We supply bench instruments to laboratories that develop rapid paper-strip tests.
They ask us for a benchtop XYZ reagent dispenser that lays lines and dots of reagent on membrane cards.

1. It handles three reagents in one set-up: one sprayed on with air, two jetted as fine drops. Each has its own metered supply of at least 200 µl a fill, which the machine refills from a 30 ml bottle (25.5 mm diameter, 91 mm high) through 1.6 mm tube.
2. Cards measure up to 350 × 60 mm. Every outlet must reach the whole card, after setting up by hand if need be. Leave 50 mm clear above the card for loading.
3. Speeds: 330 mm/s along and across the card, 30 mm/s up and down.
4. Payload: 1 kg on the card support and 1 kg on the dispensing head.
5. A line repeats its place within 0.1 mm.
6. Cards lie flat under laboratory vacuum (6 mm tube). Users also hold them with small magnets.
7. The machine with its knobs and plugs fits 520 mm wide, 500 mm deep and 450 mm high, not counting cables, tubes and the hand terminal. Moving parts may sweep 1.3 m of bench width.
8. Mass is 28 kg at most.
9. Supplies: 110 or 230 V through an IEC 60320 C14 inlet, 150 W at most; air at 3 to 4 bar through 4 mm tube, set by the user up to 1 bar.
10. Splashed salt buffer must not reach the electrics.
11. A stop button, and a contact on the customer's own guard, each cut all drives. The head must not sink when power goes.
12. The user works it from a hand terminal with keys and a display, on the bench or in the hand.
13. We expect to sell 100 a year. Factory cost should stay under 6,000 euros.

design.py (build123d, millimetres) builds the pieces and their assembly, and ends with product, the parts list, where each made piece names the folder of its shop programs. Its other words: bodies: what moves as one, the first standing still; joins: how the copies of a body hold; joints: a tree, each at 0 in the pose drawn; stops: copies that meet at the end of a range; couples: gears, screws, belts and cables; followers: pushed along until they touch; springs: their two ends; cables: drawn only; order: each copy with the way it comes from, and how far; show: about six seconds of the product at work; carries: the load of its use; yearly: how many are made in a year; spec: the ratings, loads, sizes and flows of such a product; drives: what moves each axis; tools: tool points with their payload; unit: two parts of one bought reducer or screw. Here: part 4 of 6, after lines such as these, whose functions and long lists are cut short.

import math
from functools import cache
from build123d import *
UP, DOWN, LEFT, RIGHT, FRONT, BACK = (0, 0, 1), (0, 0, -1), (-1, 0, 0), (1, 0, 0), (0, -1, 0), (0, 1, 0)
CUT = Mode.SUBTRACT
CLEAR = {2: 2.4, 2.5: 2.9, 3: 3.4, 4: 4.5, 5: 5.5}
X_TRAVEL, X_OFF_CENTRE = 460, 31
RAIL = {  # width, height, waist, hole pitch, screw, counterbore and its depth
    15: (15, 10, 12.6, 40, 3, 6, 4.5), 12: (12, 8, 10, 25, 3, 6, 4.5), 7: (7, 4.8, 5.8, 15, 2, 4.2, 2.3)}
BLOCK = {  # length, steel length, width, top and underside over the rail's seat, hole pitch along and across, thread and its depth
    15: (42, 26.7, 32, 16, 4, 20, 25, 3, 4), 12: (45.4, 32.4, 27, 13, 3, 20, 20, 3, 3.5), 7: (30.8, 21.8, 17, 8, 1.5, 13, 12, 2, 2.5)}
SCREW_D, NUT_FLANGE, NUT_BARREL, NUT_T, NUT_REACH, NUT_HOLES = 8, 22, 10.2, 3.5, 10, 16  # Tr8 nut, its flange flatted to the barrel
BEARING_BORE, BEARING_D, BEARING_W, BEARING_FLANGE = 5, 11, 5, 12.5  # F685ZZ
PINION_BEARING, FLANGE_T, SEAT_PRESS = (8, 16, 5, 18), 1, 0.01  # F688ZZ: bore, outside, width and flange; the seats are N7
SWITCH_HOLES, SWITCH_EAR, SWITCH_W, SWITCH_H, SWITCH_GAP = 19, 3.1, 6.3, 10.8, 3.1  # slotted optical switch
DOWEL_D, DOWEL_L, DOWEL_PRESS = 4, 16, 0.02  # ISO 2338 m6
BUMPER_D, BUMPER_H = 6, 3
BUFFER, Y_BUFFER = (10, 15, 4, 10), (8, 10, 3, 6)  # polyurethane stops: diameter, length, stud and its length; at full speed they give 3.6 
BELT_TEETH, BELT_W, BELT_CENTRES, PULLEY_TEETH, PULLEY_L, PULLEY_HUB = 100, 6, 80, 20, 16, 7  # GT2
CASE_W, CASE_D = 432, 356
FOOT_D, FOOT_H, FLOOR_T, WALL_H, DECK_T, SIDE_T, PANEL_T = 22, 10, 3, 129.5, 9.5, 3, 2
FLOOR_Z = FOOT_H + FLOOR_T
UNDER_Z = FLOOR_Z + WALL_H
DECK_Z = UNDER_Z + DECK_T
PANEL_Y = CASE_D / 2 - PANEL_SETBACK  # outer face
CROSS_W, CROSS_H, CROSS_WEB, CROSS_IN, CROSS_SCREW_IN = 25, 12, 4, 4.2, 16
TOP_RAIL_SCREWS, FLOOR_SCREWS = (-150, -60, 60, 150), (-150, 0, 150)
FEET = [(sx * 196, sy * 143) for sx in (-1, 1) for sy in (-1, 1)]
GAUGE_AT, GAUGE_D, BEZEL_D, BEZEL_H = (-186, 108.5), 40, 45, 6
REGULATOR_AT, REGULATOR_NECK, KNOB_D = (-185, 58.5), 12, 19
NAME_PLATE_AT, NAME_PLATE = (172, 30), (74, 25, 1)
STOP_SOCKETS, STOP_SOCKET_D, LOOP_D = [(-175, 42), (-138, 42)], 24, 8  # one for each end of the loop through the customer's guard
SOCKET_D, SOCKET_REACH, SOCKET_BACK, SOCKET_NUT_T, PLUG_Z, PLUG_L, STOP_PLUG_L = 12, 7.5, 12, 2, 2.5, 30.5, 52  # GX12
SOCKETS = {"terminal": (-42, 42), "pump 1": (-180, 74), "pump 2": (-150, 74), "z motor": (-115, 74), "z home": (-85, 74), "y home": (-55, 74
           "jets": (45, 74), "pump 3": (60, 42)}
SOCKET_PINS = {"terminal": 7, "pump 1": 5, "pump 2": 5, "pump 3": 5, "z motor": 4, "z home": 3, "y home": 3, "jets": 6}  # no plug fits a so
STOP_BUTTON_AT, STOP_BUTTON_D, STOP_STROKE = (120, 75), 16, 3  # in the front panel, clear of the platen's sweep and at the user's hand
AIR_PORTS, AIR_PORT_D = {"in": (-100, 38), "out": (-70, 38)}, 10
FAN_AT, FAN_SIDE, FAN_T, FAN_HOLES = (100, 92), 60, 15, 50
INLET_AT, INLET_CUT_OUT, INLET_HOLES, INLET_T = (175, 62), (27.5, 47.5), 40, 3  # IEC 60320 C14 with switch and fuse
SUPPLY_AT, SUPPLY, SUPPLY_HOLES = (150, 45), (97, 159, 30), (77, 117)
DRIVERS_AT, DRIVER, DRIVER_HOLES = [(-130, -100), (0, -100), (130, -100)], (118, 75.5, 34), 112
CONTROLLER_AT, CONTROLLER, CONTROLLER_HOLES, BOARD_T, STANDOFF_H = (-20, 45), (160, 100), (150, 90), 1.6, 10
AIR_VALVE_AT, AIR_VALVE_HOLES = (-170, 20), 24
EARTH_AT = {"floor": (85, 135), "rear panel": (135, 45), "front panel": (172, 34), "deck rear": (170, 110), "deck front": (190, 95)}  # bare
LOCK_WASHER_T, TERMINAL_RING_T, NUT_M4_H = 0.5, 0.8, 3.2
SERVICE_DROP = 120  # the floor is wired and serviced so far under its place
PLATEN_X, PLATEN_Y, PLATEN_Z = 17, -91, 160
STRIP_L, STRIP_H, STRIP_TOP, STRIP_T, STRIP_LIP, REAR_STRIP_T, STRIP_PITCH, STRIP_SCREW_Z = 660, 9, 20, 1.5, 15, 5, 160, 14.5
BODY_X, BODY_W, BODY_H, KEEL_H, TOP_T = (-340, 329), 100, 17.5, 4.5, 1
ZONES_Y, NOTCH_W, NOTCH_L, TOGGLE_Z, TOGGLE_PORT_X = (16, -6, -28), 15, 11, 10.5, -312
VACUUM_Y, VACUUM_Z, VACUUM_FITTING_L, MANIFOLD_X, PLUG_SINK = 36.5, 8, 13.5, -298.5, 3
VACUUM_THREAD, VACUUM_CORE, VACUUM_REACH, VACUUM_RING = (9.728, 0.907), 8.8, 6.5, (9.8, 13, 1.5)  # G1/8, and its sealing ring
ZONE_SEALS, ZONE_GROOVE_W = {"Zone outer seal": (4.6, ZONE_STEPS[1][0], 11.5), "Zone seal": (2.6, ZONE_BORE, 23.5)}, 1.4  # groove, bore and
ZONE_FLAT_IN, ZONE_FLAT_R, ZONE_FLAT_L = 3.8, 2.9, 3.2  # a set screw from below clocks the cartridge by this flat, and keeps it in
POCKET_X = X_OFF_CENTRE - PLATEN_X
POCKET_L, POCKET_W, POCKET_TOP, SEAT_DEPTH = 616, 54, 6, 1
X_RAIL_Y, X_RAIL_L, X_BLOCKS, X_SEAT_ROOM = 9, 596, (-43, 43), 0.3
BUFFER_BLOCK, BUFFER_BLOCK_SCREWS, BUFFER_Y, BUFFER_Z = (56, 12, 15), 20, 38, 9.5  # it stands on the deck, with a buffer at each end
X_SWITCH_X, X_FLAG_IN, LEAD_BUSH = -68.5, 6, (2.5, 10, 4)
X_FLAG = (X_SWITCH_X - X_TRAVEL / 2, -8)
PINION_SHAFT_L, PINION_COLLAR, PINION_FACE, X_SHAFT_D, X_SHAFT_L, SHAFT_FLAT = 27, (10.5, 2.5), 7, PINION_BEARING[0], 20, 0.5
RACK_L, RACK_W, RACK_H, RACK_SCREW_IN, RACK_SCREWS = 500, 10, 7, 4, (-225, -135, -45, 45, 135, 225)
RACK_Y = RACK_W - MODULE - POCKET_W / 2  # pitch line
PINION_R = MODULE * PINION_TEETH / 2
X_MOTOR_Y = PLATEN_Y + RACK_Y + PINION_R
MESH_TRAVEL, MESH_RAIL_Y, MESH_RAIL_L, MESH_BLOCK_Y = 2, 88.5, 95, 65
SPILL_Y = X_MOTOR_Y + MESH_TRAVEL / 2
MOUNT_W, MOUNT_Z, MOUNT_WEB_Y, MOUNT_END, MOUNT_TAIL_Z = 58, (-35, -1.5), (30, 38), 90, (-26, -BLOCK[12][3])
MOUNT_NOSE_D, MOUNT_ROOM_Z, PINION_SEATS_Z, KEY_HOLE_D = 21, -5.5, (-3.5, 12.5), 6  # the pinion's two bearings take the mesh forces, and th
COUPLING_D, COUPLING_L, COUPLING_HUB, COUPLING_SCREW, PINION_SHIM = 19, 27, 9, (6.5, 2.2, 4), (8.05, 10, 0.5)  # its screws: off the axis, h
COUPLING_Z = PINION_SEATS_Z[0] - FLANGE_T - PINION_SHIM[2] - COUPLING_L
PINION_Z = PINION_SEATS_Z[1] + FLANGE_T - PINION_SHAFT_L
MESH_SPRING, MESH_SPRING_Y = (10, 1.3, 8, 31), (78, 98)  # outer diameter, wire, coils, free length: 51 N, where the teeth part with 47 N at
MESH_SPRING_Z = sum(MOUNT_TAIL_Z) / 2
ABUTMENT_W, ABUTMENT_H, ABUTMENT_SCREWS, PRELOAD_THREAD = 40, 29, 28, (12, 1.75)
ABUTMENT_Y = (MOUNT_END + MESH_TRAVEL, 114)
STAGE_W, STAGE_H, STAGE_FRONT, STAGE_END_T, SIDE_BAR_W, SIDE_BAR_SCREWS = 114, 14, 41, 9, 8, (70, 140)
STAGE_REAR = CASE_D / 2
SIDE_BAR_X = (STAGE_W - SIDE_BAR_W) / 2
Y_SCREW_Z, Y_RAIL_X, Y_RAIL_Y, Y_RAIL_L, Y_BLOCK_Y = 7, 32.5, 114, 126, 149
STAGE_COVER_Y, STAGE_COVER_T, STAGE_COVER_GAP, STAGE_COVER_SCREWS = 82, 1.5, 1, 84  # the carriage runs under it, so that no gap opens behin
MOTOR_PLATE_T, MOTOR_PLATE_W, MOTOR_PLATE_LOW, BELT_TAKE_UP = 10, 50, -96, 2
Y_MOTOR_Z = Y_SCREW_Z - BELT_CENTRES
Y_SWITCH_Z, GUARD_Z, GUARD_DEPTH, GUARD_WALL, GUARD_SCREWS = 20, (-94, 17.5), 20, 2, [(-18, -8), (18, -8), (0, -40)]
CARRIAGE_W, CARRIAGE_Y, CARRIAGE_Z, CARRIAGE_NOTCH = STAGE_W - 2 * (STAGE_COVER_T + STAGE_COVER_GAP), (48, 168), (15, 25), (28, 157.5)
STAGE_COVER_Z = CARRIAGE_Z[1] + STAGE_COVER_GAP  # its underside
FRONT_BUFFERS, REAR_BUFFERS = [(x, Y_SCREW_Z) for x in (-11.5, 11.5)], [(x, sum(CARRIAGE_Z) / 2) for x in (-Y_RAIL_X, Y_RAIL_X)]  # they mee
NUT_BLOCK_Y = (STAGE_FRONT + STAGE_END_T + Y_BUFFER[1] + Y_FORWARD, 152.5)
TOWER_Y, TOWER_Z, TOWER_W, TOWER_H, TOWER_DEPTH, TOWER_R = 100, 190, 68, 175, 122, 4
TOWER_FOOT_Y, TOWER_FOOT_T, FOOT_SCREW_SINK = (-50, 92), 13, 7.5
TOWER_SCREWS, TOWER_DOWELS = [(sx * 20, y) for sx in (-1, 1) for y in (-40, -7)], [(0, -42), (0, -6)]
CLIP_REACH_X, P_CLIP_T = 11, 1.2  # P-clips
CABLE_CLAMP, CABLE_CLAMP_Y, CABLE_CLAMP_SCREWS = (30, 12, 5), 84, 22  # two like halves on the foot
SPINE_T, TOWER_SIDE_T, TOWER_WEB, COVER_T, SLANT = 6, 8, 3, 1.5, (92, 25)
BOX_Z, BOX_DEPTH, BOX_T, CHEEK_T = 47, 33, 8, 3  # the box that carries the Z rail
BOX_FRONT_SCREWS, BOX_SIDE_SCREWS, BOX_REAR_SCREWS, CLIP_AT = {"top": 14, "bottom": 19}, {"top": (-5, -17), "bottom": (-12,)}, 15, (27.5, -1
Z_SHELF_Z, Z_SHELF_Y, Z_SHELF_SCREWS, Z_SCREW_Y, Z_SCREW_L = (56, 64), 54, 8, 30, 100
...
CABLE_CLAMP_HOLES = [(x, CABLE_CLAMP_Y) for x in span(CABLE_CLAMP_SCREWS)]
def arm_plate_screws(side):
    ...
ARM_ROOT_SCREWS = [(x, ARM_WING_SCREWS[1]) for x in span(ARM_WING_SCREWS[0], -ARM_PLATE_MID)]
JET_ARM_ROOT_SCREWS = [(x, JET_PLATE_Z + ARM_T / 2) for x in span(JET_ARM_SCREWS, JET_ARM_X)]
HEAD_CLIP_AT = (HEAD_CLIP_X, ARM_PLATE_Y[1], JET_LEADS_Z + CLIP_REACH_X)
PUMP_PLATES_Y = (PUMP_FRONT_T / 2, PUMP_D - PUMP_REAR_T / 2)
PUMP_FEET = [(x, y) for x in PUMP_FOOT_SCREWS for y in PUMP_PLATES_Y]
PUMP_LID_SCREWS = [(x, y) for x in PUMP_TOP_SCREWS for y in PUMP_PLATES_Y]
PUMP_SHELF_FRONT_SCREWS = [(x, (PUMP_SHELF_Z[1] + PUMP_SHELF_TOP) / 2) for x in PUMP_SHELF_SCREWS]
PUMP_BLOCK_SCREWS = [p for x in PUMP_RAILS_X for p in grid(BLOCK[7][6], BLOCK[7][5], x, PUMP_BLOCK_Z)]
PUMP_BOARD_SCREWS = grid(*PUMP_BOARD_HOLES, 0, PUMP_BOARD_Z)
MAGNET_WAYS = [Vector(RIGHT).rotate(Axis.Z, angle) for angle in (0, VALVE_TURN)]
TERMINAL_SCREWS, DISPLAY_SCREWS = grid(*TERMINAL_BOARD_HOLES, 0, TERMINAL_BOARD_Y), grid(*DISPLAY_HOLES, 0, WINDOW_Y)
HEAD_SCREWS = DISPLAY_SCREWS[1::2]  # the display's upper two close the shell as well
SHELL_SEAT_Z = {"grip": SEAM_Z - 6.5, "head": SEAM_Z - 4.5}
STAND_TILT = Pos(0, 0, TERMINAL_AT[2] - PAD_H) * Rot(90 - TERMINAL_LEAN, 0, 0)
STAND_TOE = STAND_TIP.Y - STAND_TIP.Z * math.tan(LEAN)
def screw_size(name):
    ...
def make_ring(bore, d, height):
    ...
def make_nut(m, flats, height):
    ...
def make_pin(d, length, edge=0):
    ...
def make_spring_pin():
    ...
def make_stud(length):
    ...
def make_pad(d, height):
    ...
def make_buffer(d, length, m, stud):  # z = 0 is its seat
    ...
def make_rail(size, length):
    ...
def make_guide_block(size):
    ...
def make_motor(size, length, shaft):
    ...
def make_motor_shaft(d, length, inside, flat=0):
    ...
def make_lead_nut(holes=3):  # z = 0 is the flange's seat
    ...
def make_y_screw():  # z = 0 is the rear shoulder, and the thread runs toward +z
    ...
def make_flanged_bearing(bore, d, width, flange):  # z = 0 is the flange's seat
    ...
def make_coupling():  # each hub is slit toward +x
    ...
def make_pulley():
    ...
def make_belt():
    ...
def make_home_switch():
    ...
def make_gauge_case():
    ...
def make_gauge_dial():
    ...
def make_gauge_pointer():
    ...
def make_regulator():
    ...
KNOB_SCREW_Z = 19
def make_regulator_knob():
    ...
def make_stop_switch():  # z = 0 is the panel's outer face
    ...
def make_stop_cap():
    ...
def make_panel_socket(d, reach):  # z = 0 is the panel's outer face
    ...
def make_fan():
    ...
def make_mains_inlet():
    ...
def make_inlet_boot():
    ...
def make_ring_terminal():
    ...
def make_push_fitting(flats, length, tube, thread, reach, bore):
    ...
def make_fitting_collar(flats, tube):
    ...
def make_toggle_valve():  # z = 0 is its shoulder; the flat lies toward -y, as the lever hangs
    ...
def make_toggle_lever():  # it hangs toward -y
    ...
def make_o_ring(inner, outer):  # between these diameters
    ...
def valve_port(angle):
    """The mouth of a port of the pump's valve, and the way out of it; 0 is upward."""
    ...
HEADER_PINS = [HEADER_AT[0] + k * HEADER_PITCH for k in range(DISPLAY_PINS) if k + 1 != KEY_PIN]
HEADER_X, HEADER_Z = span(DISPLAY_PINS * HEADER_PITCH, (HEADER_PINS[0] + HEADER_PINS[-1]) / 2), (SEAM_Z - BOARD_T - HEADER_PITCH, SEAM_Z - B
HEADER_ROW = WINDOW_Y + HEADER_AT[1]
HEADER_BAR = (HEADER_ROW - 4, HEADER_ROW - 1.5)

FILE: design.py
def make_display():  # with an angled pin header in its row of holes
    middle = sum(HEADER_Z) / 2
    with BuildPart() as display:
        block(span(DISPLAY[0]), span(DISPLAY[1], WINDOW_Y), (SEAM_Z - BOARD_T, SEAM_Z))
        block(span(DISPLAY_BEZEL[0]), span(DISPLAY_BEZEL[1], WINDOW_Y), (SEAM_Z, SEAM_Z + DISPLAY_BEZEL[2]))
        boss([(x, WINDOW_Y - 8, SEAM_Z - BOARD_T) for x in (-20, 20)], DOWN, 16, 2)
        hole(on_z(SEAM_Z, DISPLAY_SCREWS), UP, 3, BOARD_T)
        block(HEADER_X, HEADER_BAR, HEADER_Z)
        for x in HEADER_PINS:
            block(span(HEADER_PIN, x), span(HEADER_PIN, HEADER_ROW), (middle - HEADER_PIN / 2, SEAM_Z + 1.4))
            block(span(HEADER_PIN, x), (HEADER_BAR[0] - 6, HEADER_ROW), span(HEADER_PIN, middle))
    return display.part


def make_display_plug():
    with BuildPart() as housing:
        block(HEADER_X, (HEADER_BAR[0] - HOUSING_L, HEADER_BAR[0]), HEADER_Z)
        for x in HEADER_PINS:
            block(span(HEADER_PIN - 0.02, x), (HEADER_BAR[0] - 7, HEADER_BAR[0]), span(HEADER_PIN - 0.02, sum(HEADER_Z) / 2), CUT)
    return housing.part


def make_cord_bush():  # z = 0 is the wall's outer face
    r, behind = BUSH_HOLE[0] / 2, -BUSH_WALL - 0.1
    with BuildPart() as bush:
        turned([(0, -7.2), (r - 0.9, -7.2), (r + 0.5, behind), (r - 0.1, behind), (r - 0.1, 0), (0, 0)])
        block(span(4 * r), span(BUSH_HOLE[1] - 0.2), (-8, 0), Mode.INTERSECT)
        with BuildSketch():
            Circle(5.5)
            Rectangle(11, 9.7, mode=Mode.INTERSECT)
        extrude(amount=4.8)
        hole([(0, 0, 4.8)], UP, CORD_D, 12)
        block(span(4 * r), span(0.3), (-8, 0), CUT)
    return bush.part


# ======== Where each copy lies, in the order of assembly
places, members = {}, {"frame": []}
WORLD, DECK, FLOOR = Location(), Pos(0, 0, DECK_Z), Pos(0, 0, FLOOR_Z)
PLATEN, TOWER = Pos(PLATEN_X, PLATEN_Y, PLATEN_Z), Pos(0, TOWER_Y, TOWER_Z)
ATOMISER = TOWER * Pos(-ARM_PLATE_MID, ATOMISER_Y, ATOMISER_Z)
PUMPS = [Pos(x, PUMP_Y, DECK_Z + PUMP_BASE_T) for x in PUMPS_X]
STAND = Pos(*TERMINAL_AT[:2], PAD_H) * Rot(0, 0, TERMINAL_YAW)
TERMINAL = STAND * STAND_TILT
MOUNT = Pos(0, X_MOTOR_Y, UNDER_Z)


def seat(point, way, along=None):
    """A place whose z points along `way` and whose x points `along`."""
    return (Plane(point, x_dir=along, z_dir=way) if along else Plane(point, z_dir=way)).location


def point(frame, *xyz):
    return [round(v, 3) for v in (frame * Pos(*xyz)).position]


def heading(frame, way):
    return [round(v, 4) for v in (frame * Pos(*way)).position - frame.position]


def copy(piece, place, body="frame"):
    places.setdefault(piece, []).append(place)
    members.setdefault(body, []).append(name := f"{piece}-{len(places[piece])}")
    return name


def step(names, way, travel, **more):
    return {"put": names, "from": list(way), "travel": travel, **more} if way else {"put": names}


def put(piece, where, way=None, travel=30, body="frame"):
    return step([copy(piece, place, body) for place in (where if isinstance(where, list) else [where])], way, travel)


def unit(parts, way=None, travel=30):
    """The parts of one bought unit, each as (piece, place, body)."""
    return step([copy(*part) for part in parts], way, travel)


def screws(piece, frame, points, way, sink=0, body="frame", **more):
    return step([copy(piece, frame * place, body) for place in facing(points, way, sink)], heading(frame, way), screw_size(piece)[2] + sink + 2, **more)


def group(name, steps, way, travel):
    return [{"group": name, "steps": steps}, step(["@" + name], way, travel)]


def earth_ring(sheet, k=0):
    """The place of the k-th terminal on a stud."""
    return EARTH_PLACES[sheet] * Pos(0, 0, LOCK_WASHER_T + k * (TERMINAL_RING_T + NUT_M4_H)) * Rot(0, 0, -90 * k)


def earth_stud(sheet, stud, thickness, leads=1):
    """A flush stud and a serrated washer, then a terminal and a nut for each lead."""
    frame = EARTH_PLACES[sheet]
    out = heading(frame, UP)
    return [put(stud, frame * Pos(0, 0, -thickness), heading(frame, DOWN), 15), put("Serrated washer", frame, out, 15),
            *[s for k in range(leads) for s in (put("Earth terminal", earth_ring(sheet, k), out, 15), put("Nut M4", earth_ring(sheet, k) * Pos(0, 0, TERMINAL_RING_T), out, 15))]]


def home_switch(frame, mouth, way, along, body="frame"):
    ears = [Vector(mouth) + Vector(along) * s for s in span(SWITCH_HOLES)]
    return [put("Home switch", frame * seat(mouth, way, along), way, 15, body), screws("Button screw M3x8", frame, ears, way, -SWITCH_EAR, body)]


def rail_screws(piece, size, length, place, body, blocks):
    """The rail's screws; its blocks are run aside where they cover a hole."""
    high, sink = RAIL[size][1], RAIL[size][6]
    mouths = [(x, 0, high) for x in rail_holes(size, length)]
    at = [(place.inverse() * places[name.rpartition("-")[0]][int(name.rpartition("-")[2]) - 1]).position.X for name in blocks]
    covered = [p for p in mouths if any(abs(p[0] - x) < BLOCK[size][0] / 2 + 3.5 for x in at)]
    shift = heading(place, (-math.copysign(min(BLOCK[size][0] + 8, (length - BLOCK[size][0]) / 2 + abs(at[0])), at[0]), 0, 0))
    aside = {name: heading(place, (-160, 0, 0)) if len(blocks) > 1 else shift for name in blocks}
    return [screws(piece, place, [p for p in mouths if p not in covered], UP, sink, body), screws(piece, place, covered, UP, sink, body, aside=aside)]


TOGGLES = [PLATEN * seat((NOTCH_X, y, TOGGLE_Z), LEFT, FRONT) for y in ZONES_Y]
EARTH_PLACES = {  # z stands out of the metal, and x along the lead
    "floor": seat((*EARTH_AT["floor"], FLOOR_Z), UP, RIGHT), "deck rear": seat((*EARTH_AT["deck rear"], UNDER_Z), DOWN, BACK), "deck front": seat((*EARTH_AT["deck front"], UNDER_Z), DOWN, FRONT),
    "rear panel": seat(*on_y(PANEL_Y - PANEL_T, [EARTH_AT["rear panel"]]), FRONT, LEFT), "front panel": seat(*on_y(PANEL_T - PANEL_Y, [EARTH_AT["front panel"]]), BACK, UP)}


def platen_steps():
    rail = PLATEN * seat((POCKET_X, X_RAIL_Y, POCKET_TOP + SEAT_DEPTH), DOWN, RIGHT)
    port = PLATEN * seat((BODY_X[0], VACUUM_Y, VACUUM_Z + 0.5), LEFT)
    on, stop = "platen", DECK * Pos(0, BUFFER_BLOCK_Y, 0)
    return [
        put("Spill collar", DECK * Pos(0, SPILL_Y, 0), UP, 10),
        put("Lead bush", Pos(X_SWITCH_X, X_SWITCH_Y, UNDER_Z), DOWN, 10),
        *[s for spot in ("deck rear", "deck front") for s in (
            put("Serrated washer", EARTH_PLACES[spot], DOWN, 5),
            put("Earth terminal", earth_ring(spot), DOWN, 5),
            screws("Button screw M4x6", earth_ring(spot), [(0, 0, TERMINAL_RING_T)], UP))],
        put("Buffer block", stop, UP, 10),
        screws("Cap screw M4x18", DECK, on_z(BUFFER_BLOCK[2], BUFFER_BLOCK_HOLES), UP, 4.2),
        *[put("Buffer", stop * seat((x, 0, BUFFER_Z), way), way, 12) for x, way in zip(span(BUFFER_BLOCK[0]), (LEFT, RIGHT))],
        *home_switch(DECK, (X_SWITCH_X, X_SWITCH_Y, 0), UP, BACK),
        *group("platen", [
            put("Platen body", PLATEN, body=on),
            guide := unit([("X rail", rail, on)] + [("X guide block", rail * Pos(x - X_OFF_CENTRE, 0, 0), "frame") for x in X_BLOCKS], DOWN),
            *rail_screws("Cap screw M3x10", 15, X_RAIL_L, rail, on, guide["put"][1:]),
            put("Rack", PLATEN * Pos(POCKET_X, RACK_Y, POCKET_TOP - RACK_H), DOWN, 20, on),
            screws("Button screw M3x12", PLATEN, on_z(POCKET_TOP - RACK_H, PLATEN_RACK_SCREWS), DOWN, body=on),
            put("Flag pin", PLATEN * seat((POCKET_X + X_FLAG[0], X_FLAG[1], POCKET_TOP + X_FLAG_IN), DOWN), DOWN, 20, on),
            *[screws("Button screw M5x6", PLATEN, [(MANIFOLD_X, y, VACUUM_Z)], way, PLUG_SINK, on) for y, way in zip(span(BODY_W), (FRONT, BACK))],  # plugs, set in sealant that isn't drawn
            *[s for n, place in enumerate(TOGGLES, 1) for s in group(f"zone valve {n}", [
                unit([("Zone valve", place, on), ("Zone valve lever", place, f"zone {n}")]),
                *[put(seal, place * Pos(0, 0, -depth), RIGHT, 30 - depth, on) for seal, (_, _, depth) in ZONE_SEALS.items()]], LEFT, 45)],
            screws("Set screw M3x6", PLATEN, on_z(TOGGLE_Z - ZONE_FLAT_R - 6, ZONE_SCREWS), DOWN, body=on),
            put("Vacuum seal", port, LEFT, 5, on),
            unit([("Vacuum fitting", port * Pos(0, 0, VACUUM_RING[2]), on), ("Vacuum collar", port * Pos(0, 0, VACUUM_RING[2] + VACUUM_FITTING_L), on)], LEFT, 12),
            put("Platen top", PLATEN * Pos(0, 0, BODY_H), UP, 10, on),
            put("Front strip", PLATEN * Pos(0, -BODY_W / 2 - STRIP_T, STRIP_TOP), FRONT, 25, on),
            screws("Button screw M3x6", PLATEN, on_y(-BODY_W / 2 - STRIP_T, STRIP_SCREWS), FRONT, body=on),
            put("Rear strip", PLATEN * Pos(0, BODY_W / 2, STRIP_TOP), BACK, 10, on),
            screws("Sunk screw M3x10", PLATEN, on_y(BODY_W / 2 + REAR_STRIP_T, STRIP_SCREWS), BACK, body=on)], UP, 30),  # its blocks drop into the deck's seats
        screws("Cap screw M3x8", WORLD, on_z(UNDER_Z, X_BLOCK_SCREWS), DOWN, 4)]


def x_drive_steps():
    """The pinion goes in clear of the rack, and the spring then brings it into mesh: nothing is set."""
    on, turning, face = "x mesh", "x pinion", MOUNT_Z[0]
    rail, motor = MOUNT * seat((0, MESH_RAIL_Y, 0), DOWN, BACK), MOUNT * seat((0, 0, face), UP, LEFT)
    turn = Rot(0, 0, 180 + math.degrees(X_OFF_CENTRE / PINION_R))  # a tooth meets the rack's middle gap at mid-travel
    coupling = MOUNT * Pos(0, 0, COUPLING_Z)
    return [
        guide := unit([("Mesh rail", rail, "frame"), ("Mesh guide block", rail * Pos(MESH_BLOCK_Y - MESH_RAIL_Y, 0, 0), on)], DOWN, 15),
        *rail_screws("Cap screw M3x8", 12, MESH_RAIL_L, rail, "frame", guide["put"][1:]),
        {"group": "x drive", "steps": [
            put("Motor mount", MOUNT, body=on),
            *[put("Pinion bearing", MOUNT * seat((0, 0, z), way), way, 40, on) for z, way in zip(PINION_SEATS_Z, (DOWN, UP))],
            put("Pinion", MOUNT * turn * Pos(0, 0, PINION_Z), UP, 30, turning),
            put("Pinion shim", coupling * Pos(0, 0, COUPLING_L), DOWN, 35, turning),
            put("Coupling", coupling, DOWN, 35, turning),  # pushed up to the shim, it takes the pinion's end play out
            unit([("X motor", motor, on), ("X motor shaft", motor, turning)], DOWN, 25),
            screws("Cap screw M5x12", MOUNT, on_z(face - 5, motor_holes(23)), DOWN, body=on),
            screws("Cap screw M2.5x8", coupling, on_y(-MOUNT_W / 2, COUPLING_SCREWS), FRONT, MOUNT_W / 2 - COUPLING_SCREW[1], turning)]},
        {"put": ["@x drive"], "path": [[0, MESH_TRAVEL, 0], [0, 0, -45]]},
        screws("Cap screw M3x12", MOUNT, on_z(MOUNT_TAIL_Z[0], MESH_BLOCK_SCREWS), DOWN, 4, on),
        put("Abutment", MOUNT, DOWN, 15),
        screws("Cap screw M4x30", MOUNT, on_z(-ABUTMENT_H, ABUTMENT_HOLES), DOWN, 4.2),
        put("Mesh spring", MOUNT * seat((0, MESH_SPRING_Y[0], MESH_SPRING_Z), BACK), BACK, 40),
        screws("Set screw M12x16", MOUNT, [(0, ABUTMENT_Y[1], MESH_SPRING_Z)], BACK)]  # screwed in flush


def pump_steps(n):
    """Pump n is built on the bench, hooked on its base plate at the rear, and screwed down at the front."""
    frame, rider, rotor, plug = PUMPS[n - 1], f"plunger {n}", f"pump screw {n}", f"valve {n}"
    valve_motor, hub = frame * seat((0, PUMP_FRONT_T, VALVE_Z), FRONT, UP), frame * seat((0, HUB_Y, VALVE_Z), BACK, UP)
    motor = frame * seat((*PUMP_SCREW_AT, PUMP_SHELF_Z[1]), DOWN, RIGHT)
    dsub = frame * seat((0, PUMP_D, DSUB_Z), BACK, LEFT)
    inside, steps = PUMP_D - PUMP_REAR_T, [put("Pump front", frame)]
    for rail in (frame * seat((x, PUMP_FRONT_T, PUMP_RAIL_Z), BACK, UP) for x in PUMP_RAILS_X):
        steps += [guide := unit([("Pump rail", rail, "frame"), ("Pump guide block", rail * Pos(PUMP_BLOCK_Z - PUMP_RAIL_Z, 0, 0), rider)], BACK, 15),
                  *rail_screws("Cap screw M2x6", 7, PUMP_RAIL_L, rail, "frame", guide["put"][1:])]
    return [
        put("Pump hook", frame * Pos(0, HOOK_Y, HOOK_PLAY - HOOK_SCREW[0]), UP, 10),
        {"group": f"pump {n}", "steps": steps + [
            put("Pump rider", frame, BACK, 15, rider),
            screws("Cap screw M2x12", frame, on_y(RIDER_Y[0] + RIDER_WING_T, PUMP_BLOCK_SCREWS), BACK, body=rider),
            put("Plunger pin", frame * seat((0, RIDER_Y[0], PIN_Z), FRONT), FRONT, 30, rider),
            put("Flag pin", frame * seat((PUMP_SCREW_AT[0], RIDER_Y[1] - 5, RIDER_FLAG_Z), BACK), BACK, 10, rider),
            *group(f"plunger drive {n}", [
                put("Pump shelf", frame),
                unit([("Pump motor", motor, "frame"), ("Pump motor screw", motor, rotor), ("Pump motor nut", frame * seat((*PUMP_SCREW_AT, RIDER_Z[1]), DOWN, RIGHT), rider)], UP, 75),
                screws("Cap screw M3x6", frame, on_z(PUMP_SHELF_Z[0], motor_holes(14, *PUMP_SCREW_AT)), DOWN, 3.1),
                *home_switch(frame, (PUMP_SCREW_AT[0], PUMP_SWITCH_Y, PUMP_SHELF_Z[0]), DOWN, RIGHT)], UP, 30),
            screws("Black screw M3x12", frame, on_y(0, PUMP_SHELF_FRONT_SCREWS), FRONT, 4),
            screws("Cap screw M3x12", frame, [(x, PUMP_SCREW_AT[1], RIDER_Z[0]) for x in span(NUT_HOLES, PUMP_SCREW_AT[0])], DOWN, body=rider),
            put("Valve sensor", frame * Pos(0, SENSOR_Y, VALVE_Z + SENSOR_R), BACK, 10),
            *group(f"valve drive {n}", [
                unit([("Valve motor", valve_motor, "frame"), ("Valve motor shaft", valve_motor, plug)]),
                put("Magnet hub", hub, FRONT, 20, plug),
                screws("Set screw M3x3", hub, [(0, -HUB_D / 2, HUB_L / 2)], FRONT, body=plug),
                *[put("Valve magnet", hub * seat(way * MAGNET_SEAT_R + (0, 0, HUB_L / 2), way), heading(hub, tuple(way)), 5, plug) for way in MAGNET_WAYS]], BACK, 25),
            screws("Black screw M2.5x10", frame, on_y(0, motor_holes(11, 0, VALVE_Z)), FRONT, 3.5),
            put("Pump foot", frame, DOWN, 10),
            *group(f"pump rear {n}", [
                put("Pump rear", frame),
                put("D-sub socket", dsub, BACK, 15),
                put("Jack post", [dsub * Pos(0, y, 1) for y in span(DSUB_HOLES)], BACK, 10),
                put("Standoff", [frame * place for place in facing(on_y(inside, PUMP_BOARD_SCREWS), FRONT)], FRONT, 10),
                put("Pump board", frame * seat((0, inside - STANDOFF_H, PUMP_BOARD_Z), FRONT, RIGHT), FRONT, 10),
                screws("Button screw M3x6", frame, on_y(inside - STANDOFF_H - BOARD_T, PUMP_BOARD_SCREWS), FRONT)], BACK, 30),
            screws("Sunk screw M3x10", frame, on_z(-PUMP_FOOT_T, PUMP_FEET), DOWN),
            put("Left pump cover", frame, UP, PUMP_H + 5),
            put("Right pump cover", frame, UP, PUMP_H + 5),
            screws("Button screw M3x8", frame, on_z(PUMP_H, PUMP_LID_SCREWS), UP),
            *[screws("Button screw M3x6", frame, [(side * PUMP_W / 2, PUMP_PLATES_Y[0], PUMP_SIDE_SCREW_Z)], (side, 0, 0))
              for side in (-1, 1) if PUMPS_X[n - 1] + side * PUMP_PITCH not in PUMPS_X]]},  # none where a neighbour stands
        {"put": [f"@pump {n}"], "path": [[0, HOOK_SLIDE, 0], [0, 0, PUMP_H + 10]]},
        screws("Black screw M3x8", frame, on_z(0, PUMP_TAB_SCREWS), UP),
        put("D-sub plug", dsub, BACK, 10),
        screws("Cap screw M3x8", dsub, [(0, y, 47) for y in span(DSUB_HOLES)], UP, 47 - DSUB_EAR_Z[1])]


def wetted_steps(n):
    """Valve, syringe and bottle of pump n."""
    frame, rider = PUMPS[n - 1], f"plunger {n}"
    valve, syringe = frame * Pos(0, 0, VALVE_Z), frame * Pos(0, SYRINGE_Y, 0)
    return [
        unit([("Pump valve", valve, "frame"), ("Valve plug", valve, f"valve {n}")], FRONT, 12),
        put("Clip mount", valve * Pos(0, -VALVE_L, 0), FRONT, 10),
        screws("Black screw M3x30", valve, [(x, -VALVE_L - CLIP_L, 0) for x in VALVE_SCREWS], FRONT, CLIP_L - CLIP_SCREW_SEAT),
        put("Bottle clip", valve, FRONT, 10),
        screws("Button screw M3x6", valve, [(0, -VALVE_L - CLIP_L - CLIP_WALL, 0)], FRONT),
        {**unit([("Syringe cap", syringe, "frame"), ("Syringe barrel", syringe * Pos(0, 0, SYRINGE_Z[0]), "frame"), ("Syringe plunger", syringe, rider)]), "path": [[0, 0, -7], [0, -70, 0]]},
        put("Plunger screw", frame * seat((0, SYRINGE_Y - 3, PIN_Z), FRONT), FRONT, 15, rider),
        *[put("Port nut", valve * seat(*valve_port(a)), heading(valve, tuple(valve_port(a)[1])), 10) for a in (-VALVE_PORT, VALVE_PORT)],
        put("Bottle", frame * Pos(0, BOTTLE_Y, BOTTLES_Z[n - 1]), FRONT, 30)]


def pump_bank_steps(side, pumps):
    base = Pos(side * PUMP_BASE_X, PUMP_Y, DECK_Z + PUMP_BASE_T)
    return [
        put("Pump base", base, UP, 20),
        screws("Sunk screw M4x18", base, on_z(0, PUMP_BASE_SCREWS), UP),
        *[s for n in pumps for s in pump_steps(n)],
        *[s for n in pumps for s in wetted_steps(n)]]


def on_front(at, turn=0):
    return seat((at[0], -PANEL_Y, at[1]), FRONT, RIGHT) * Rot(0, 0, turn)


def on_rear(at):
    return seat((at[0], PANEL_Y, at[1]), BACK, LEFT)


STOP_BUTTON_PLACE = on_front(STOP_BUTTON_AT)

def case_steps():
    ends = [Pos(0, -CASE_D / 2, 0), Rot(0, 0, 180) * Pos(0, -CASE_D / 2, 0)]
    left, right = [seat((sx * CASE_W / 2, 0, FLOOR_Z + WALL_H / 2), (sx, 0, 0), (0, sx, 0)) for sx in (-1, 1)]
    gauge, regulator, inner = on_front(GAUGE_AT), on_front(REGULATOR_AT), PANEL_Y - PANEL_T
    return [
        put("Top rail", [Pos(0, 0, UNDER_Z) * end * Rot(0, 180, 0) for end in ends], DOWN, 15),
        screws("Cap screw M3x18", WORLD, [(x, y, UNDER_Z - CROSS_H) for x in TOP_RAIL_SCREWS for y in CROSS_SCREW_Y], DOWN),
        *group("front panel", [
            put("Front panel", Pos(0, -PANEL_Y, 0)),
            *earth_stud("front panel", "Panel stud", PANEL_T),
            unit([("Gauge case", gauge), ("Gauge dial", gauge), ("Gauge pointer", on_front(GAUGE_AT, 215)), ("Gauge glass", gauge * Pos(0, 0, 4))], FRONT, 40),
            put("Gauge ring", gauge * Pos(0, 0, -PANEL_T - 5), BACK, 35),
            unit([("Regulator", regulator), ("Regulator spindle", regulator * Pos(0, 0, -8), "regulator")], BACK, 30),
            put("Panel nut M12", regulator, FRONT, 20),
            put("Regulator knob", regulator, FRONT, 10, "regulator"),
            screws("Set screw M3x6", regulator, [(0, -2.5 - 6, KNOB_SCREW_Z)], FRONT, body="regulator"),
            unit([("Stop switch", STOP_BUTTON_PLACE), ("Stop cap", STOP_BUTTON_PLACE, "stop")], FRONT, 35),
            put("Panel nut M16", STOP_BUTTON_PLACE * Pos(0, 0, -PANEL_T - 3), BACK, 35),
            put("Name plate", on_front(NAME_PLATE_AT), FRONT, 5)], DOWN, 30),
        *group("rear panel", [
            put("Rear panel", Pos(0, inner, 0)),
            *earth_stud("rear panel", "Rear stud", PANEL_T, 2),
            *[put(f"Socket {SOCKET_PINS[name]} pins", on_rear(at), FRONT, 15) for name, at in SOCKETS.items()],
            put("Panel nut M12", [on_rear(at) for at in SOCKETS.values()], BACK, 15),
            put("Stop socket", [on_rear(at) for at in STOP_SOCKETS], FRONT, 15),
            put("Panel nut M24", [on_rear(at) for at in STOP_SOCKETS], BACK, 15),
            put("Air bulkhead", [on_rear(at) for at in AIR_PORTS.values()], FRONT, 20),
            put("Panel nut M10", [on_rear(at) for at in AIR_PORTS.values()], BACK, 20),
            put("Mains inlet", on_rear(INLET_AT), BACK, 30),
            screws("Sunk screw M3x8", WORLD, on_y(PANEL_Y + INLET_T, INLET_SCREWS), BACK),
            put("Nut M3", facing(on_y(inner, INLET_SCREWS), FRONT), FRONT, 10),
            put("Inlet boot", on_rear(INLET_AT), FRONT, 35),
            put("Fan", seat((FAN_AT[0], inner, FAN_AT[1]), FRONT, RIGHT), FRONT, 10),
            screws("Button screw M3x20", WORLD, on_y(PANEL_Y, FAN_SCREWS), BACK),
            put("Nut M3", facing(on_y(inner - FAN_T, FAN_SCREWS), FRONT), FRONT, 10)], DOWN, 30),
        put("Bottom rail", [FLOOR * end for end in ends], DOWN, 15),
        put("Side plate", left, LEFT, 10),
        put("Side plate", right, RIGHT, 10),
        *[s for side in (left, right) for s in (
            screws("Sunk screw M3x10", side, on_z(0, SIDE_SUNK), UP),
            screws("Pan screw M4x10", side, on_z(0, SIDE_PAN), UP))]]


def floor_steps():
    return [
        *group("floor", [
            put("Floor", FLOOR),
            put("Clinch nut", [FLOOR * place for place in facing(on_z(0, FEET), UP)], UP, 5),
            put("Clinch nut", [FLOOR * place for place in facing(on_z(-FLOOR_T, DRIVER_SCREWS), DOWN)], DOWN, 5),
            *earth_stud("floor", "Floor stud", FLOOR_T, 3),
            put("Foot", [FLOOR * Pos(x, y, -FLOOR_T) for x, y in FEET], DOWN, 10),
            screws("Button screw M4x10", FLOOR, on_z(-FLOOR_T - 4, FEET), DOWN),
            put("Power supply", FLOOR * Pos(*SUPPLY_AT), UP),
            screws("Button screw M3x6", FLOOR, on_z(-FLOOR_T, SUPPLY_SCREWS), DOWN),
            put("Stepper driver", [FLOOR * Pos(*at) for at in DRIVERS_AT], UP),
            screws("Button screw M4x8", FLOOR, on_z(3, DRIVER_SCREWS), UP),
            put("Standoff", [FLOOR * Pos(*at) for at in CONTROLLER_SCREWS], UP, 10),
            put("Controller board", FLOOR * Pos(*CONTROLLER_AT, STANDOFF_H), UP),
            screws("Button screw M3x6", FLOOR, on_z(STANDOFF_H + BOARD_T, CONTROLLER_SCREWS), UP),
            put("Air valve", FLOOR * Pos(*AIR_VALVE_AT), UP),
            screws("Button screw M3x6", FLOOR, on_z(-FLOOR_T, AIR_VALVE_SCREWS), DOWN)], DOWN, SERVICE_DROP),
        screws("Button screw M3x8", FLOOR, on_z(-FLOOR_T, FLOOR_RAIL_SCREWS), DOWN),
        *[put(f"Plug {SOCKET_PINS[name]} pins", on_rear(at) * Pos(0, 0, PLUG_Z), BACK, 10) for name, at in SOCKETS.items()],
        put("Stop plug", [on_rear(at) * Pos(0, 0, PLUG_Z) for at in STOP_SOCKETS], BACK, 10)]


def y_axis_steps():
    front, rear = STAGE_FRONT + STAGE_END_T, STAGE_REAR + MOTOR_PLATE_T
    rails = [DECK * seat((sx * Y_RAIL_X, Y_RAIL_Y, -SEAT_DEPTH), UP, BACK) for sx in (-1, 1)]
    motor = DECK * seat((0, STAGE_REAR, Y_MOTOR_Z), BACK, LEFT)
    pulleys = {body: DECK * seat((0, rear + 2, z), BACK, LEFT) for body, z in (("y screw", Y_SCREW_Z), ("y motor", Y_MOTOR_Z))}
    steps = []
    for rail in rails:
        steps += [guide := unit([("Y rail", rail, "frame"), ("Y guide block", rail * Pos(Y_BLOCK_Y - Y_RAIL_Y, 0, 0), "tower")], UP, 20),
                  *rail_screws("Cap screw M3x12", 15, Y_RAIL_L, rail, "frame", guide["put"][1:])]
    return steps + [
        put("Stage side", [DECK * Pos(sx * SIDE_BAR_X, 0, 0) for sx in (-1, 1)], UP, 20),
        screws("Cap screw M3x18", DECK, on_z(STAGE_H, SIDE_BAR_DECK_SCREWS), UP, 4),
        *group("stage front", [
            put("Stage front", DECK * Pos(0, STAGE_FRONT, 0)),
            put("Screw bearing", DECK * seat((0, front, Y_SCREW_Z), BACK), BACK, 10),
            put("Y buffer", [DECK * place for place in facing(on_y(front, FRONT_BUFFERS), BACK)], BACK, 8)], FRONT, 20),
        screws("Cap screw M3x12", DECK, on_y(STAGE_FRONT, STAGE_END_SCREWS), FRONT, 3.2),
        *group("y drive", [
            put("Motor plate", DECK * Pos(0, STAGE_REAR, 0)),
            put("Screw bearing", DECK * seat((0, STAGE_REAR, Y_SCREW_Z), FRONT), FRONT, 10),
            put("Screw bearing", DECK * seat((0, rear, Y_SCREW_Z), BACK), BACK, 10),
            put("Y buffer", [DECK * place for place in facing(on_y(STAGE_REAR, REAR_BUFFERS), FRONT)], FRONT, 8),
            *home_switch(DECK, (0, STAGE_REAR, Y_SWITCH_Z), FRONT, RIGHT),
            *group("y screw and nut", [
                unit([("Y lead screw", DECK * seat((0, STAGE_REAR - 1, Y_SCREW_Z), FRONT, RIGHT), "y screw"),
                      ("Y lead nut", DECK * seat((0, NUT_BLOCK_Y[1], Y_SCREW_Z), FRONT, RIGHT), "tower")]),
                put("Nut block", DECK, FRONT, 110, "tower"),
                screws("Cap screw M3x10", DECK, on_y(NUT_BLOCK_Y[1] + NUT_T, Y_NUT_SCREWS), BACK, body="tower")], FRONT, 35),
            put("Shim", DECK * seat((0, rear + 1, Y_SCREW_Z), BACK), BACK, 20, "y screw"),
            unit([("Y motor", motor, "frame"), ("Y motor shaft", motor, "y motor")], FRONT, 30),
            screws("Cap screw M3x14", DECK, on_y(rear, motor_holes(17, 0, Y_MOTOR_Z)), BACK),
            *[s for body, place in pulleys.items() for s in (  # the upper one is pushed up to the shim, and takes the screw's end play out
                put("Pulley", place, BACK, 20, body),
                screws("Set screw M3x5", place, [(0, BEARING_BORE / 2 - SHAFT_FLAT + 5, PULLEY_HUB / 2)], BACK, body=body))],
            {"put": [copy("Timing belt", DECK * seat((0, rear + 2 + (PULLEY_HUB + PULLEY_L) / 2, Y_SCREW_Z), BACK, DOWN))], "in_place": "wound"},  # looped over the pulleys before the motor is pulled down
            put("Belt guard", DECK * Pos(0, rear, 0), BACK, 25),
            screws("Cap screw M3x10", DECK, on_y(rear + GUARD_WALL + 2, GUARD_SCREWS), BACK)], BACK, 140),
        screws("Cap screw M3x12", DECK, on_y(rear, STAGE_END_SCREWS), BACK, 4),
        *group("carriage", [
            put("Carriage", DECK, body="tower"),
            put("Flag pin", DECK * seat((0, CARRIAGE_NOTCH[1] - 6, Y_SWITCH_Z), BACK), BACK, 20, "tower"),
            put("Dowel", [TOWER * Pos(x, y, -TOWER_FOOT_T - 8) for x, y in TOWER_DOWELS], UP, 12, "tower")], UP, 20),
        screws("Cap screw M3x8", DECK, on_z(CARRIAGE_Z[1], Y_BLOCK_SCREWS), UP, 5.5, "tower"),
        screws("Cap screw M3x12", DECK, on_z(CARRIAGE_Z[1], NUT_BLOCK_TOP_SCREWS), UP, 4, "tower"),
        put("Stage cover", DECK, UP, 20),
        screws("Button screw M3x8", DECK, on_z(STAGE_COVER_Z + STAGE_COVER_T, STAGE_COVER_HOLES), UP)]


DRUM = TOWER * seat((-TOWER_W / 2, *DRUM_AT), LEFT, FRONT)
SIDE_CLIP, HEAD_CLIP = TOWER * seat((TOWER_W / 2, *SIDE_CLIP_AT), RIGHT, UP), TOWER * seat(HEAD_CLIP_AT, BACK, DOWN)


def tower_steps():
    on, side = "tower", TOWER_W / 2
    motor = TOWER * seat((0, Z_SCREW_Y, Z_SHELF_Z[0]), UP, LEFT)
    rail = TOWER * seat((Z_RAIL_X, SEAT_DEPTH - BOX_DEPTH, Z_RAIL_Z), FRONT, UP)
    pin = TOWER * seat((BRACKET_X - BRACKET_W / 2, ROLLER_Y, ROLLER_Z), LEFT)
    return [
        *group("tower", [
            put("Tower foot", TOWER, body=on),
            put("Spine", TOWER, UP, 10, on),
            put("Grommet", TOWER * seat(*on_y((SPINE_T + GROMMET_WEB) / 2, [GROMMET_AT]), BACK), BACK, 10, on),
            put("Tower left", TOWER * Pos(-side, 0, 0), UP, 10, on),
            put("Tower right", TOWER * Pos(side, 0, 0), UP, 10, on),
            screws("Cap screw M3x12", TOWER, on_z(-TOWER_FOOT_T, FOOT_SCREWS), DOWN, FOOT_SCREW_SINK, on),
            screws("Black screw M3x8", TOWER, on_y(0, SPINE_SIDE_SCREWS), FRONT, 3.2, on)], UP, 15),
        screws("Black screw M4x16", TOWER, on_z(0, TOWER_SCREWS), UP, 4.5, on),
        put("Box bottom", TOWER, FRONT, 10, on),
        *group("box top", [put("Box top", TOWER, body=on), *home_switch(TOWER, (*Z_FLAG, TOWER_H - BOX_T), DOWN, RIGHT, on)], FRONT, 10),
        screws("Cap screw M3x8", TOWER, on_y(SPINE_T, SPINE_BOX_SCREWS), BACK, 3.2, on),
        *group("z drive", [
            put("Z shelf", TOWER, body=on),
            unit([("Z motor", motor, on), ("Z motor screw", motor, "z screw"), ("Z motor nut", TOWER * seat((0, Z_SCREW_Y, BRACKET_Z[0]), UP, RIGHT), "head")], DOWN, 105),
            screws("Cap screw M3x12", TOWER, on_z(Z_SHELF_Z[1], motor_holes(17, 0, Z_SCREW_Y)), UP, body=on),
            put("Z bracket", TOWER, UP, 30, "head"),
            screws("Cap screw M3x16", TOWER, [(x, Z_SCREW_Y, BRACKET_Z[1]) for x in span(NUT_HOLES)], UP, body="head"),  # left easy until the head has run down its rail once
            put("Flag pin", TOWER * Pos(*Z_FLAG, BRACKET_Z[1] - 7), UP, 10, "head")], BACK, 170),
        screws("Cap screw M3x8", TOWER, on_y(0, SPINE_SHELF_SCREWS), FRONT, 3.2, on),
        *group("box face", [
            put("Box face", TOWER, body=on),
            guide := unit([("Z rail", rail, on), ("Z guide block", rail * Pos(Z_BLOCK_Z - Z_RAIL_Z, 0, 0), "head")], FRONT, 15),
            *rail_screws("Cap screw M3x10", 12, Z_RAIL_L, rail, on, guide["put"][1:]),
            *[put("Bumper", TOWER * seat((BRACKET_X, BOX_T / 2 - BOX_DEPTH, z), way), FRONT, 10, on) for z, way in zip(Z_SLOT, (DOWN, UP))]], FRONT, 25),
        screws("Cap screw M3x10", TOWER, on_y(-BOX_DEPTH, FACE_SCREWS), FRONT, 3.2, on),
        put("Left cheek", TOWER * Pos(-side, 0, 0), LEFT, 10, on),
        screws("Button screw M3x8", TOWER, on_x(-side, CHEEK_SCREWS), LEFT, body=on),
        put("Right cheek", TOWER * Pos(side - CHEEK_T, 0, 0), RIGHT, 10, on),
        screws("Button screw M3x8", TOWER, on_x(side, CHEEK_SCREWS), RIGHT, body=on),
        put("Roller", pin * Pos(0, 0, ROLLER_PIN_L - ROLLER_L - 0.3), LEFT, 10, "head"),
        put("Roller pin", pin, LEFT, 35, "head"),
        put("Balance spring", DRUM, LEFT, 20, on),
        put("Drum", DRUM, LEFT, 20, on),
        screws("Button screw M5x20", DRUM, [(0, 0, DRUM_H)], UP, body=on),
        screws("Button screw M4x20", DRUM, [(-DRUM_STOP, 0, DRUM_H)], UP, body=on)]


def tower_cover_steps():
    on, clips = "tower", [TOWER * seat((sx * CLIP_AT[0], CLIP_AT[1], TOWER_H), UP, (sx, 0, 0)) for sx in (-1, 1)]
    return [
        *[put("Cable clamp", TOWER * Pos(0, CABLE_CLAMP_Y, CABLE_CLAMP[2]) * Rot(turn, 0, 0), UP, 10, on) for turn in (0, 180)],
        screws("Cap screw M3x16", TOWER, on_z(2 * CABLE_CLAMP[2], CABLE_CLAMP_HOLES), UP, body=on),
        put("Tower cover", TOWER, BACK, 20, on),
        screws("Button screw M3x6", TOWER, on_y(TOWER_DEPTH, TOWER_COVER_SCREWS), BACK, body=on),
        put("Tube clip", clips, UP, 10, on),
        put("Lead clip", SIDE_CLIP, RIGHT, 10, on),
        *[screws("Button screw M3x6", clip, [(0, 0, P_CLIP_T)], UP, body=on) for clip in (*clips, SIDE_CLIP)]]


JET_PLACES = [TOWER * Pos(x, y, JET_PLATE_Z + ARM_T) for x, y in JETS]
JET_SOCKETS = {x: TOWER * seat((x, ARM_PLATE_Y[0], JET_LEADS_Z), FRONT, UP) for x in JET_SLOTS}


def head_steps():
    on = "head"
    clamp = TOWER * Pos(-ARM_PLATE_MID, ATOMISER_Y, ARM_Z + ARM_T)
    air = ATOMISER * seat((0, BOSS_Y, AIR_Z), BACK, UP) * Rot(0, 0, 30)
    return [
        put("Z slide", TOWER, FRONT, 10, on),
        screws("Black screw M3x10", TOWER, on_y(SLIDE_Y[0], Z_BLOCK_SCREWS), FRONT, 4, on),
        screws("Black screw M4x16", TOWER, on_y(SLIDE_Y[0], BRACKET_END_SCREWS), FRONT, 4.3, on),
        *group("atomiser arm", [
            put("Atomiser plate", TOWER, body=on),
            put("Atomiser arm", TOWER, FRONT, 10, on),
            screws("Cap screw M3x16", TOWER, on_y(ARM_PLATE_Y[1], ARM_ROOT_SCREWS), BACK, 4, on)], FRONT, 10),
        *group("jet arm", [
            put("Jet plate", TOWER, body=on),
            put("Jet socket", list(JET_SOCKETS.values()), BACK, 25, on),
            put("Panel nut M5", list(JET_SOCKETS.values()), FRONT, 10, on),
            put("Lead clip", HEAD_CLIP, BACK, 10, on),
            screws("Button screw M3x6", HEAD_CLIP, [(0, 0, P_CLIP_T)], UP, body=on),
            put("Jet arm", TOWER, FRONT, 10, on),
            screws("Cap screw M3x16", TOWER, on_y(ARM_PLATE_Y[1], JET_ARM_ROOT_SCREWS), BACK, 4, on)], FRONT, 10),
        screws("Cap screw M3x18", TOWER, on_y(ARM_PLATE_Y[0], arm_plate_screws(-1) + arm_plate_screws(1)), FRONT, 3.2, on),
        *[s for n, jet in enumerate(JET_PLACES, 1) for s in (
            *group(f"jet {n}", [
                put("Jet holder", jet, body=on),
                unit([("Jet valve", jet, on), ("Jet union", jet * Pos(0, 0, 17), on)], UP, 40),
                screws("Set screw M3x6", jet, [(0, -JET_D / 2 - 6, HOLDER_T / 2)], FRONT, body=on)], UP, 30),
            put("Jet strap", jet * Pos(0, 0, -ARM_T), DOWN, 15, on),
            put("Thumbscrew", jet * seat((0, HOLDER_THUMB_Y, -ARM_T - STRAP_T), DOWN), DOWN, THUMB_L + 2, on))],
        put("Jet plug", [JET_SOCKETS[x] * Pos(0, 0, JET_PLUG_Z) for x, _ in JETS], FRONT, 6, on),
        *group("atomiser", [
            put("Atomiser body", ATOMISER, body=on),
            *group("liquid tube", [
                put("Liquid tube", ATOMISER, body=on),
                put("Orifice", ATOMISER, DOWN, 5, on),
                put("O-ring", ATOMISER * Pos(0, 0, SEALS_Z[1]), DOWN, 35, on),
                put("O-ring", ATOMISER * Pos(0, 0, SEALS_Z[0]), DOWN, 27, on),
                put("Needle liner", ATOMISER, UP, 15, on),
                put("Needle seal", ATOMISER * Pos(0, 0, FLANGE_Z[1] - GLAND[1] / 2), UP, 5, on)], UP, 50),
            put("Air cap", ATOMISER, DOWN, 15, on),
            put("Atomiser barrel", ATOMISER, UP, 10, on),
            put("Return spring", ATOMISER * Pos(0, 0, SPRING_SEAT_Z), UP, 50, on),
            *group("needle", [put("Needle", ATOMISER, body="needle"), put("Needle collar", ATOMISER, UP, 12, "needle")], UP, 90),
            put("Atomiser clamp", clamp, UP, 30, on),
            screws("Cap screw M3x16", clamp, [(-CLAMP_W / 2, PINCH_Y, CLAMP_T / 2)], LEFT, 3, on),
            unit([("Micrometer sleeve", ATOMISER, on), ("Micrometer thimble", ATOMISER, "thimble")], UP, 25),
            put("Liquid fitting", ATOMISER * seat((0, BOSS_Y, LIQUID_Z), BACK), BACK, 8, on),
            unit([("Air fitting", air, on), ("Air collar", air * Pos(0, 0, 11), on)], BACK, 6)], UP, 70),
        put("Slot nut", clamp * Pos(0, CLAMP_THUMB_Y, -ARM_T), DOWN, 12, on),
        put("Thumbscrew", clamp * Pos(0, CLAMP_THUMB_Y, CLAMP_T), UP, THUMB_L + 2, on)]


def terminal_steps():
    on, out, behind = "terminal", heading(TERMINAL, UP), heading(TERMINAL, DOWN)
    return [
        *group("terminal on its stand", [
            put("Stand", STAND, body=on),
            put("Stand pad", [STAND * Pos(x, y, 0) for x, y in grid(STAND_W - 16, STAND_BASE - 28, 0, STAND_TOE + STAND_BASE / 2 + 6)], DOWN, 5, on),
            put("Cradle", TERMINAL, out, 10, on),
            *group("terminal", [
                put("Terminal front", TERMINAL, body=on),
                put("Keypad", TERMINAL, out, 5, on),
                put("Display pane", TERMINAL, out, 5, on),
                put("Display film", TERMINAL, out, 5, on),
                *group("display", [put("Display", TERMINAL, body=on), put("Display plug", TERMINAL, heading(TERMINAL, FRONT), 7, on)], behind, 15),
                screws("Tapping screw 2.2x6.5", TERMINAL, on_z(SEAM_Z - BOARD_T, DISPLAY_SCREWS[::2]), DOWN, body=on),
                put("Terminal board", TERMINAL * seat((0, TERMINAL_BOARD_Y, SEAM_Z), DOWN, LEFT), behind, 10, on),
                put("Terminal back", TERMINAL, behind, 15, on),
                put("Cord bush", TERMINAL * seat((0, 0, CORD_Z), FRONT, RIGHT), heading(TERMINAL, FRONT), 10, on),
                screws("Tapping screw 2.9x13", TERMINAL, on_z(SHELL_SEAT_Z["grip"], TERMINAL_SCREWS), DOWN, body=on),
                screws("Tapping screw 2.2x9.5", TERMINAL, on_z(SHELL_SEAT_Z["head"], HEAD_SCREWS), DOWN, body=on)], heading(TERMINAL, BACK), 95)], FRONT, 100)]


UNIONS = [((-172, 18.5, 281), (0, -0.1, 1)), ((-131.5, 7.5, 316), (-0.38, -0.42, 0.82)), ((160, 15, 305), (-0.64, -0.05, 0.77))]  # on the intake tubes
order = [put("Deck", DECK), *platen_steps(), *x_drive_steps(), *case_steps(), *y_axis_steps(), *tower_steps(), *head_steps(), *tower_cover_steps(),
         *pump_bank_steps(-1, (1, 2)), *pump_bank_steps(1, (3,)), *floor_steps(),
         *[put("Tube union", seat(at, way), way, 30) for at, way in UNIONS], *terminal_steps()]


def copies(piece, shape):
    return [place * shape for place in places[piece]]


if __name__ == "__main__":
    assembly = Compound(children=[
        places["Deck"][0] * make_deck(),  # Deck-1
        places["Spill collar"][0] * make_spill_collar(),  # Spill collar-1
        places["Lead bush"][0] * make_ring(*LEAD_BUSH),  # Lead bush-1
        places["Mesh rail"][0] * make_rail(12, MESH_RAIL_L),  # Mesh rail-1
        places["Mesh guide block"][0] * make_guide_block(12),  # Mesh guide block-1
        places["Motor mount"][0] * make_motor_mount(),  # Motor mount-1
        places["Abutment"][0] * make_abutment(),  # Abutment-1
        places["Mesh spring"][0] * make_mesh_spring(),  # Mesh spring-1
        places["X motor"][0] * make_motor(23, 56, X_SHAFT_D),  # X motor-1
        places["X motor shaft"][0] * make_motor_shaft(X_SHAFT_D, X_SHAFT_L, 56),  # X motor shaft-1
        places["Pinion"][0] * make_pinion(),  # Pinion-1
        *copies("Pinion bearing", make_flanged_bearing(*PINION_BEARING)),  # Pinion bearing
        places["Pinion shim"][0] * make_ring(*PINION_SHIM),  # Pinion shim-1
        places["Coupling"][0] * make_coupling(),  # Coupling-1
        *copies("Serrated washer", make_ring(4.3, 8, LOCK_WASHER_T)),  # Serrated washer
        *copies("Earth terminal", make_ring_terminal()),  # Earth terminal
        *copies("Home switch", make_home_switch()),  # Home switch
        places["Platen body"][0] * make_platen_body(),  # Platen body-1
        places["X rail"][0] * make_rail(15, X_RAIL_L),  # X rail-1
        *copies("X guide block", make_guide_block(15)),  # X guide block
        places["Rack"][0] * make_rack(),  # Rack-1
        *copies("Dowel", make_pin(DOWEL_D, DOWEL_L)),  # Dowel
        places["Buffer block"][0] * make_buffer_block(),  # Buffer block-1
        *copies("Buffer", make_buffer(*BUFFER)),  # Buffer
        *copies("Flag pin", make_spring_pin()),  # Flag pin
        *copies("Zone valve", make_toggle_valve()),  # Zone valve
        *copies("Zone valve lever", make_toggle_lever()),  # Zone valve lever
        *copies("Zone outer seal", make_o_ring(*ZONE_SEALS["Zone outer seal"][:2])),  # Zone outer seal
        *copies("Zone seal", make_o_ring(*ZONE_SEALS["Zone seal"][:2])),  # Zone seal
        places["Vacuum seal"][0] * make_ring(*VACUUM_RING),  # Vacuum seal-1
        places["Vacuum fitting"][0] * make_push_fitting(12, VACUUM_FITTING_L, 6, VACUUM_THREAD[0], VACUUM_RING[2] + VACUUM_REACH, 4),  # Vacuum fitting-1
        places["Vacuum collar"][0] * make_fitting_collar(12, 6),  # Vacuum collar-1
        places["Platen top"][0] * make_platen_top(),  # Platen top-1
        places["Front strip"][0] * make_front_strip(),  # Front strip-1
        places["Rear strip"][0] * make_rear_strip(),  # Rear strip-1
        *copies("Top rail", make_top_rail()),  # Top rail
        places["Front panel"][0] * make_front_panel(),  # Front panel-1
        places["Panel stud"][0] * make_stud(8),  # Panel stud-1
        places["Rear stud"][0] * make_stud(12),  # Rear stud-1

        *copies("Nut M4", make_nut(4, 7, NUT_M4_H)),  # Nut M4
        places["Gauge case"][0] * make_gauge_case(),  # Gauge case-1
        places["Gauge dial"][0] * make_gauge_dial(),  # Gauge dial-1
        places["Gauge pointer"][0] * make_gauge_pointer(),  # Gauge pointer-1
        places["Gauge glass"][0] * make_ring(0, 37, 1),  # Gauge glass-1
        places["Gauge ring"][0] * make_ring(GAUGE_D, GAUGE_D + 3.6, 5),  # Gauge ring-1
        places["Regulator"][0] * make_regulator(),  # Regulator-1
        places["Regulator spindle"][0] * make_pin(5, 30),  # Regulator spindle-1
        *copies("Panel nut M12", make_nut(SOCKET_D, 14, SOCKET_NUT_T)),  # Panel nut M12
        places["Regulator knob"][0] * make_regulator_knob(),  # Regulator knob-1
        places["Name plate"][0] * make_name_plate(),  # Name plate-1
        places["Rear panel"][0] * make_rear_panel(),  # Rear panel-1
        places["Socket 7 pins"][0] * make_panel_socket(SOCKET_D, SOCKET_REACH),  # Socket 7 pins-1
        *copies("Socket 5 pins", make_panel_socket(SOCKET_D, SOCKET_REACH)),  # Socket 5 pins
        places["Socket 4 pins"][0] * make_panel_socket(SOCKET_D, SOCKET_REACH),  # Socket 4 pins-1
        *copies("Socket 3 pins", make_panel_socket(SOCKET_D, SOCKET_REACH)),  # Socket 3 pins
        places["Socket 6 pins"][0] * make_panel_socket(SOCKET_D, SOCKET_REACH),  # Socket 6 pins-1
        *copies("Stop socket", make_panel_socket(STOP_SOCKET_D, SOCKET_REACH)),  # Stop socket
        *copies("Panel nut M24", make_nut(STOP_SOCKET_D, 28, SOCKET_NUT_T)),  # Panel nut M24
        places["Stop switch"][0] * make_stop_switch(),  # Stop switch-1
        places["Stop cap"][0] * make_stop_cap(),  # Stop cap-1
        places["Panel nut M16"][0] * make_nut(STOP_BUTTON_D, 19, 3),  # Panel nut M16-1
        *copies("Air bulkhead", make_panel_socket(AIR_PORT_D, 14)),  # Air bulkhead
        *copies("Panel nut M10", make_nut(AIR_PORT_D, 13, 3)),  # Panel nut M10
        places["Mains inlet"][0] * make_mains_inlet(),  # Mains inlet-1
        places["Inlet boot"][0] * make_inlet_boot(),  # Inlet boot-1
        *copies("Nut M3", make_nut(3, 5.5, 2.4)),  # Nut M3
        places["Fan"][0] * make_fan(),  # Fan-1
        *copies("Bottom rail", make_bottom_rail()),  # Bottom rail
        *copies("Side plate", make_side_plate()),  # Side plate
        *copies("Y rail", make_rail(15, Y_RAIL_L)),  # Y rail
        *copies("Y guide block", make_guide_block(15)),  # Y guide block
        *copies("Stage side", make_stage_side()),  # Stage side
        places["Stage front"][0] * make_stage_front(),  # Stage front-1
        *copies("Screw bearing", make_flanged_bearing(BEARING_BORE, BEARING_D, BEARING_W, BEARING_FLANGE)),  # Screw bearing
        *copies("Y buffer", make_buffer(*Y_BUFFER)),  # Y buffer
        *copies("Bumper", make_pad(BUMPER_D, BUMPER_H)),  # Bumper
        places["Motor plate"][0] * make_motor_plate(),  # Motor plate-1
        places["Y lead screw"][0] * make_y_screw(),  # Y lead screw-1
        places["Y lead nut"][0] * make_lead_nut(CLEAR[3]),  # Y lead nut-1
        places["Nut block"][0] * make_nut_block(),  # Nut block-1
        places["Shim"][0] * make_ring(BEARING_BORE + 0.05, 7, 1),  # Shim-1
        places["Y motor"][0] * make_motor(17, 48, 5),  # Y motor-1
        places["Y motor shaft"][0] * make_motor_shaft(5, 24, 48, 15),  # Y motor shaft-1
        *copies("Pulley", make_pulley()),  # Pulley
        places["Timing belt"][0] * make_belt(),  # Timing belt-1
        places["Belt guard"][0] * make_belt_guard(),  # Belt guard-1
        places["Carriage"][0] * make_carriage(),  # Carriage-1
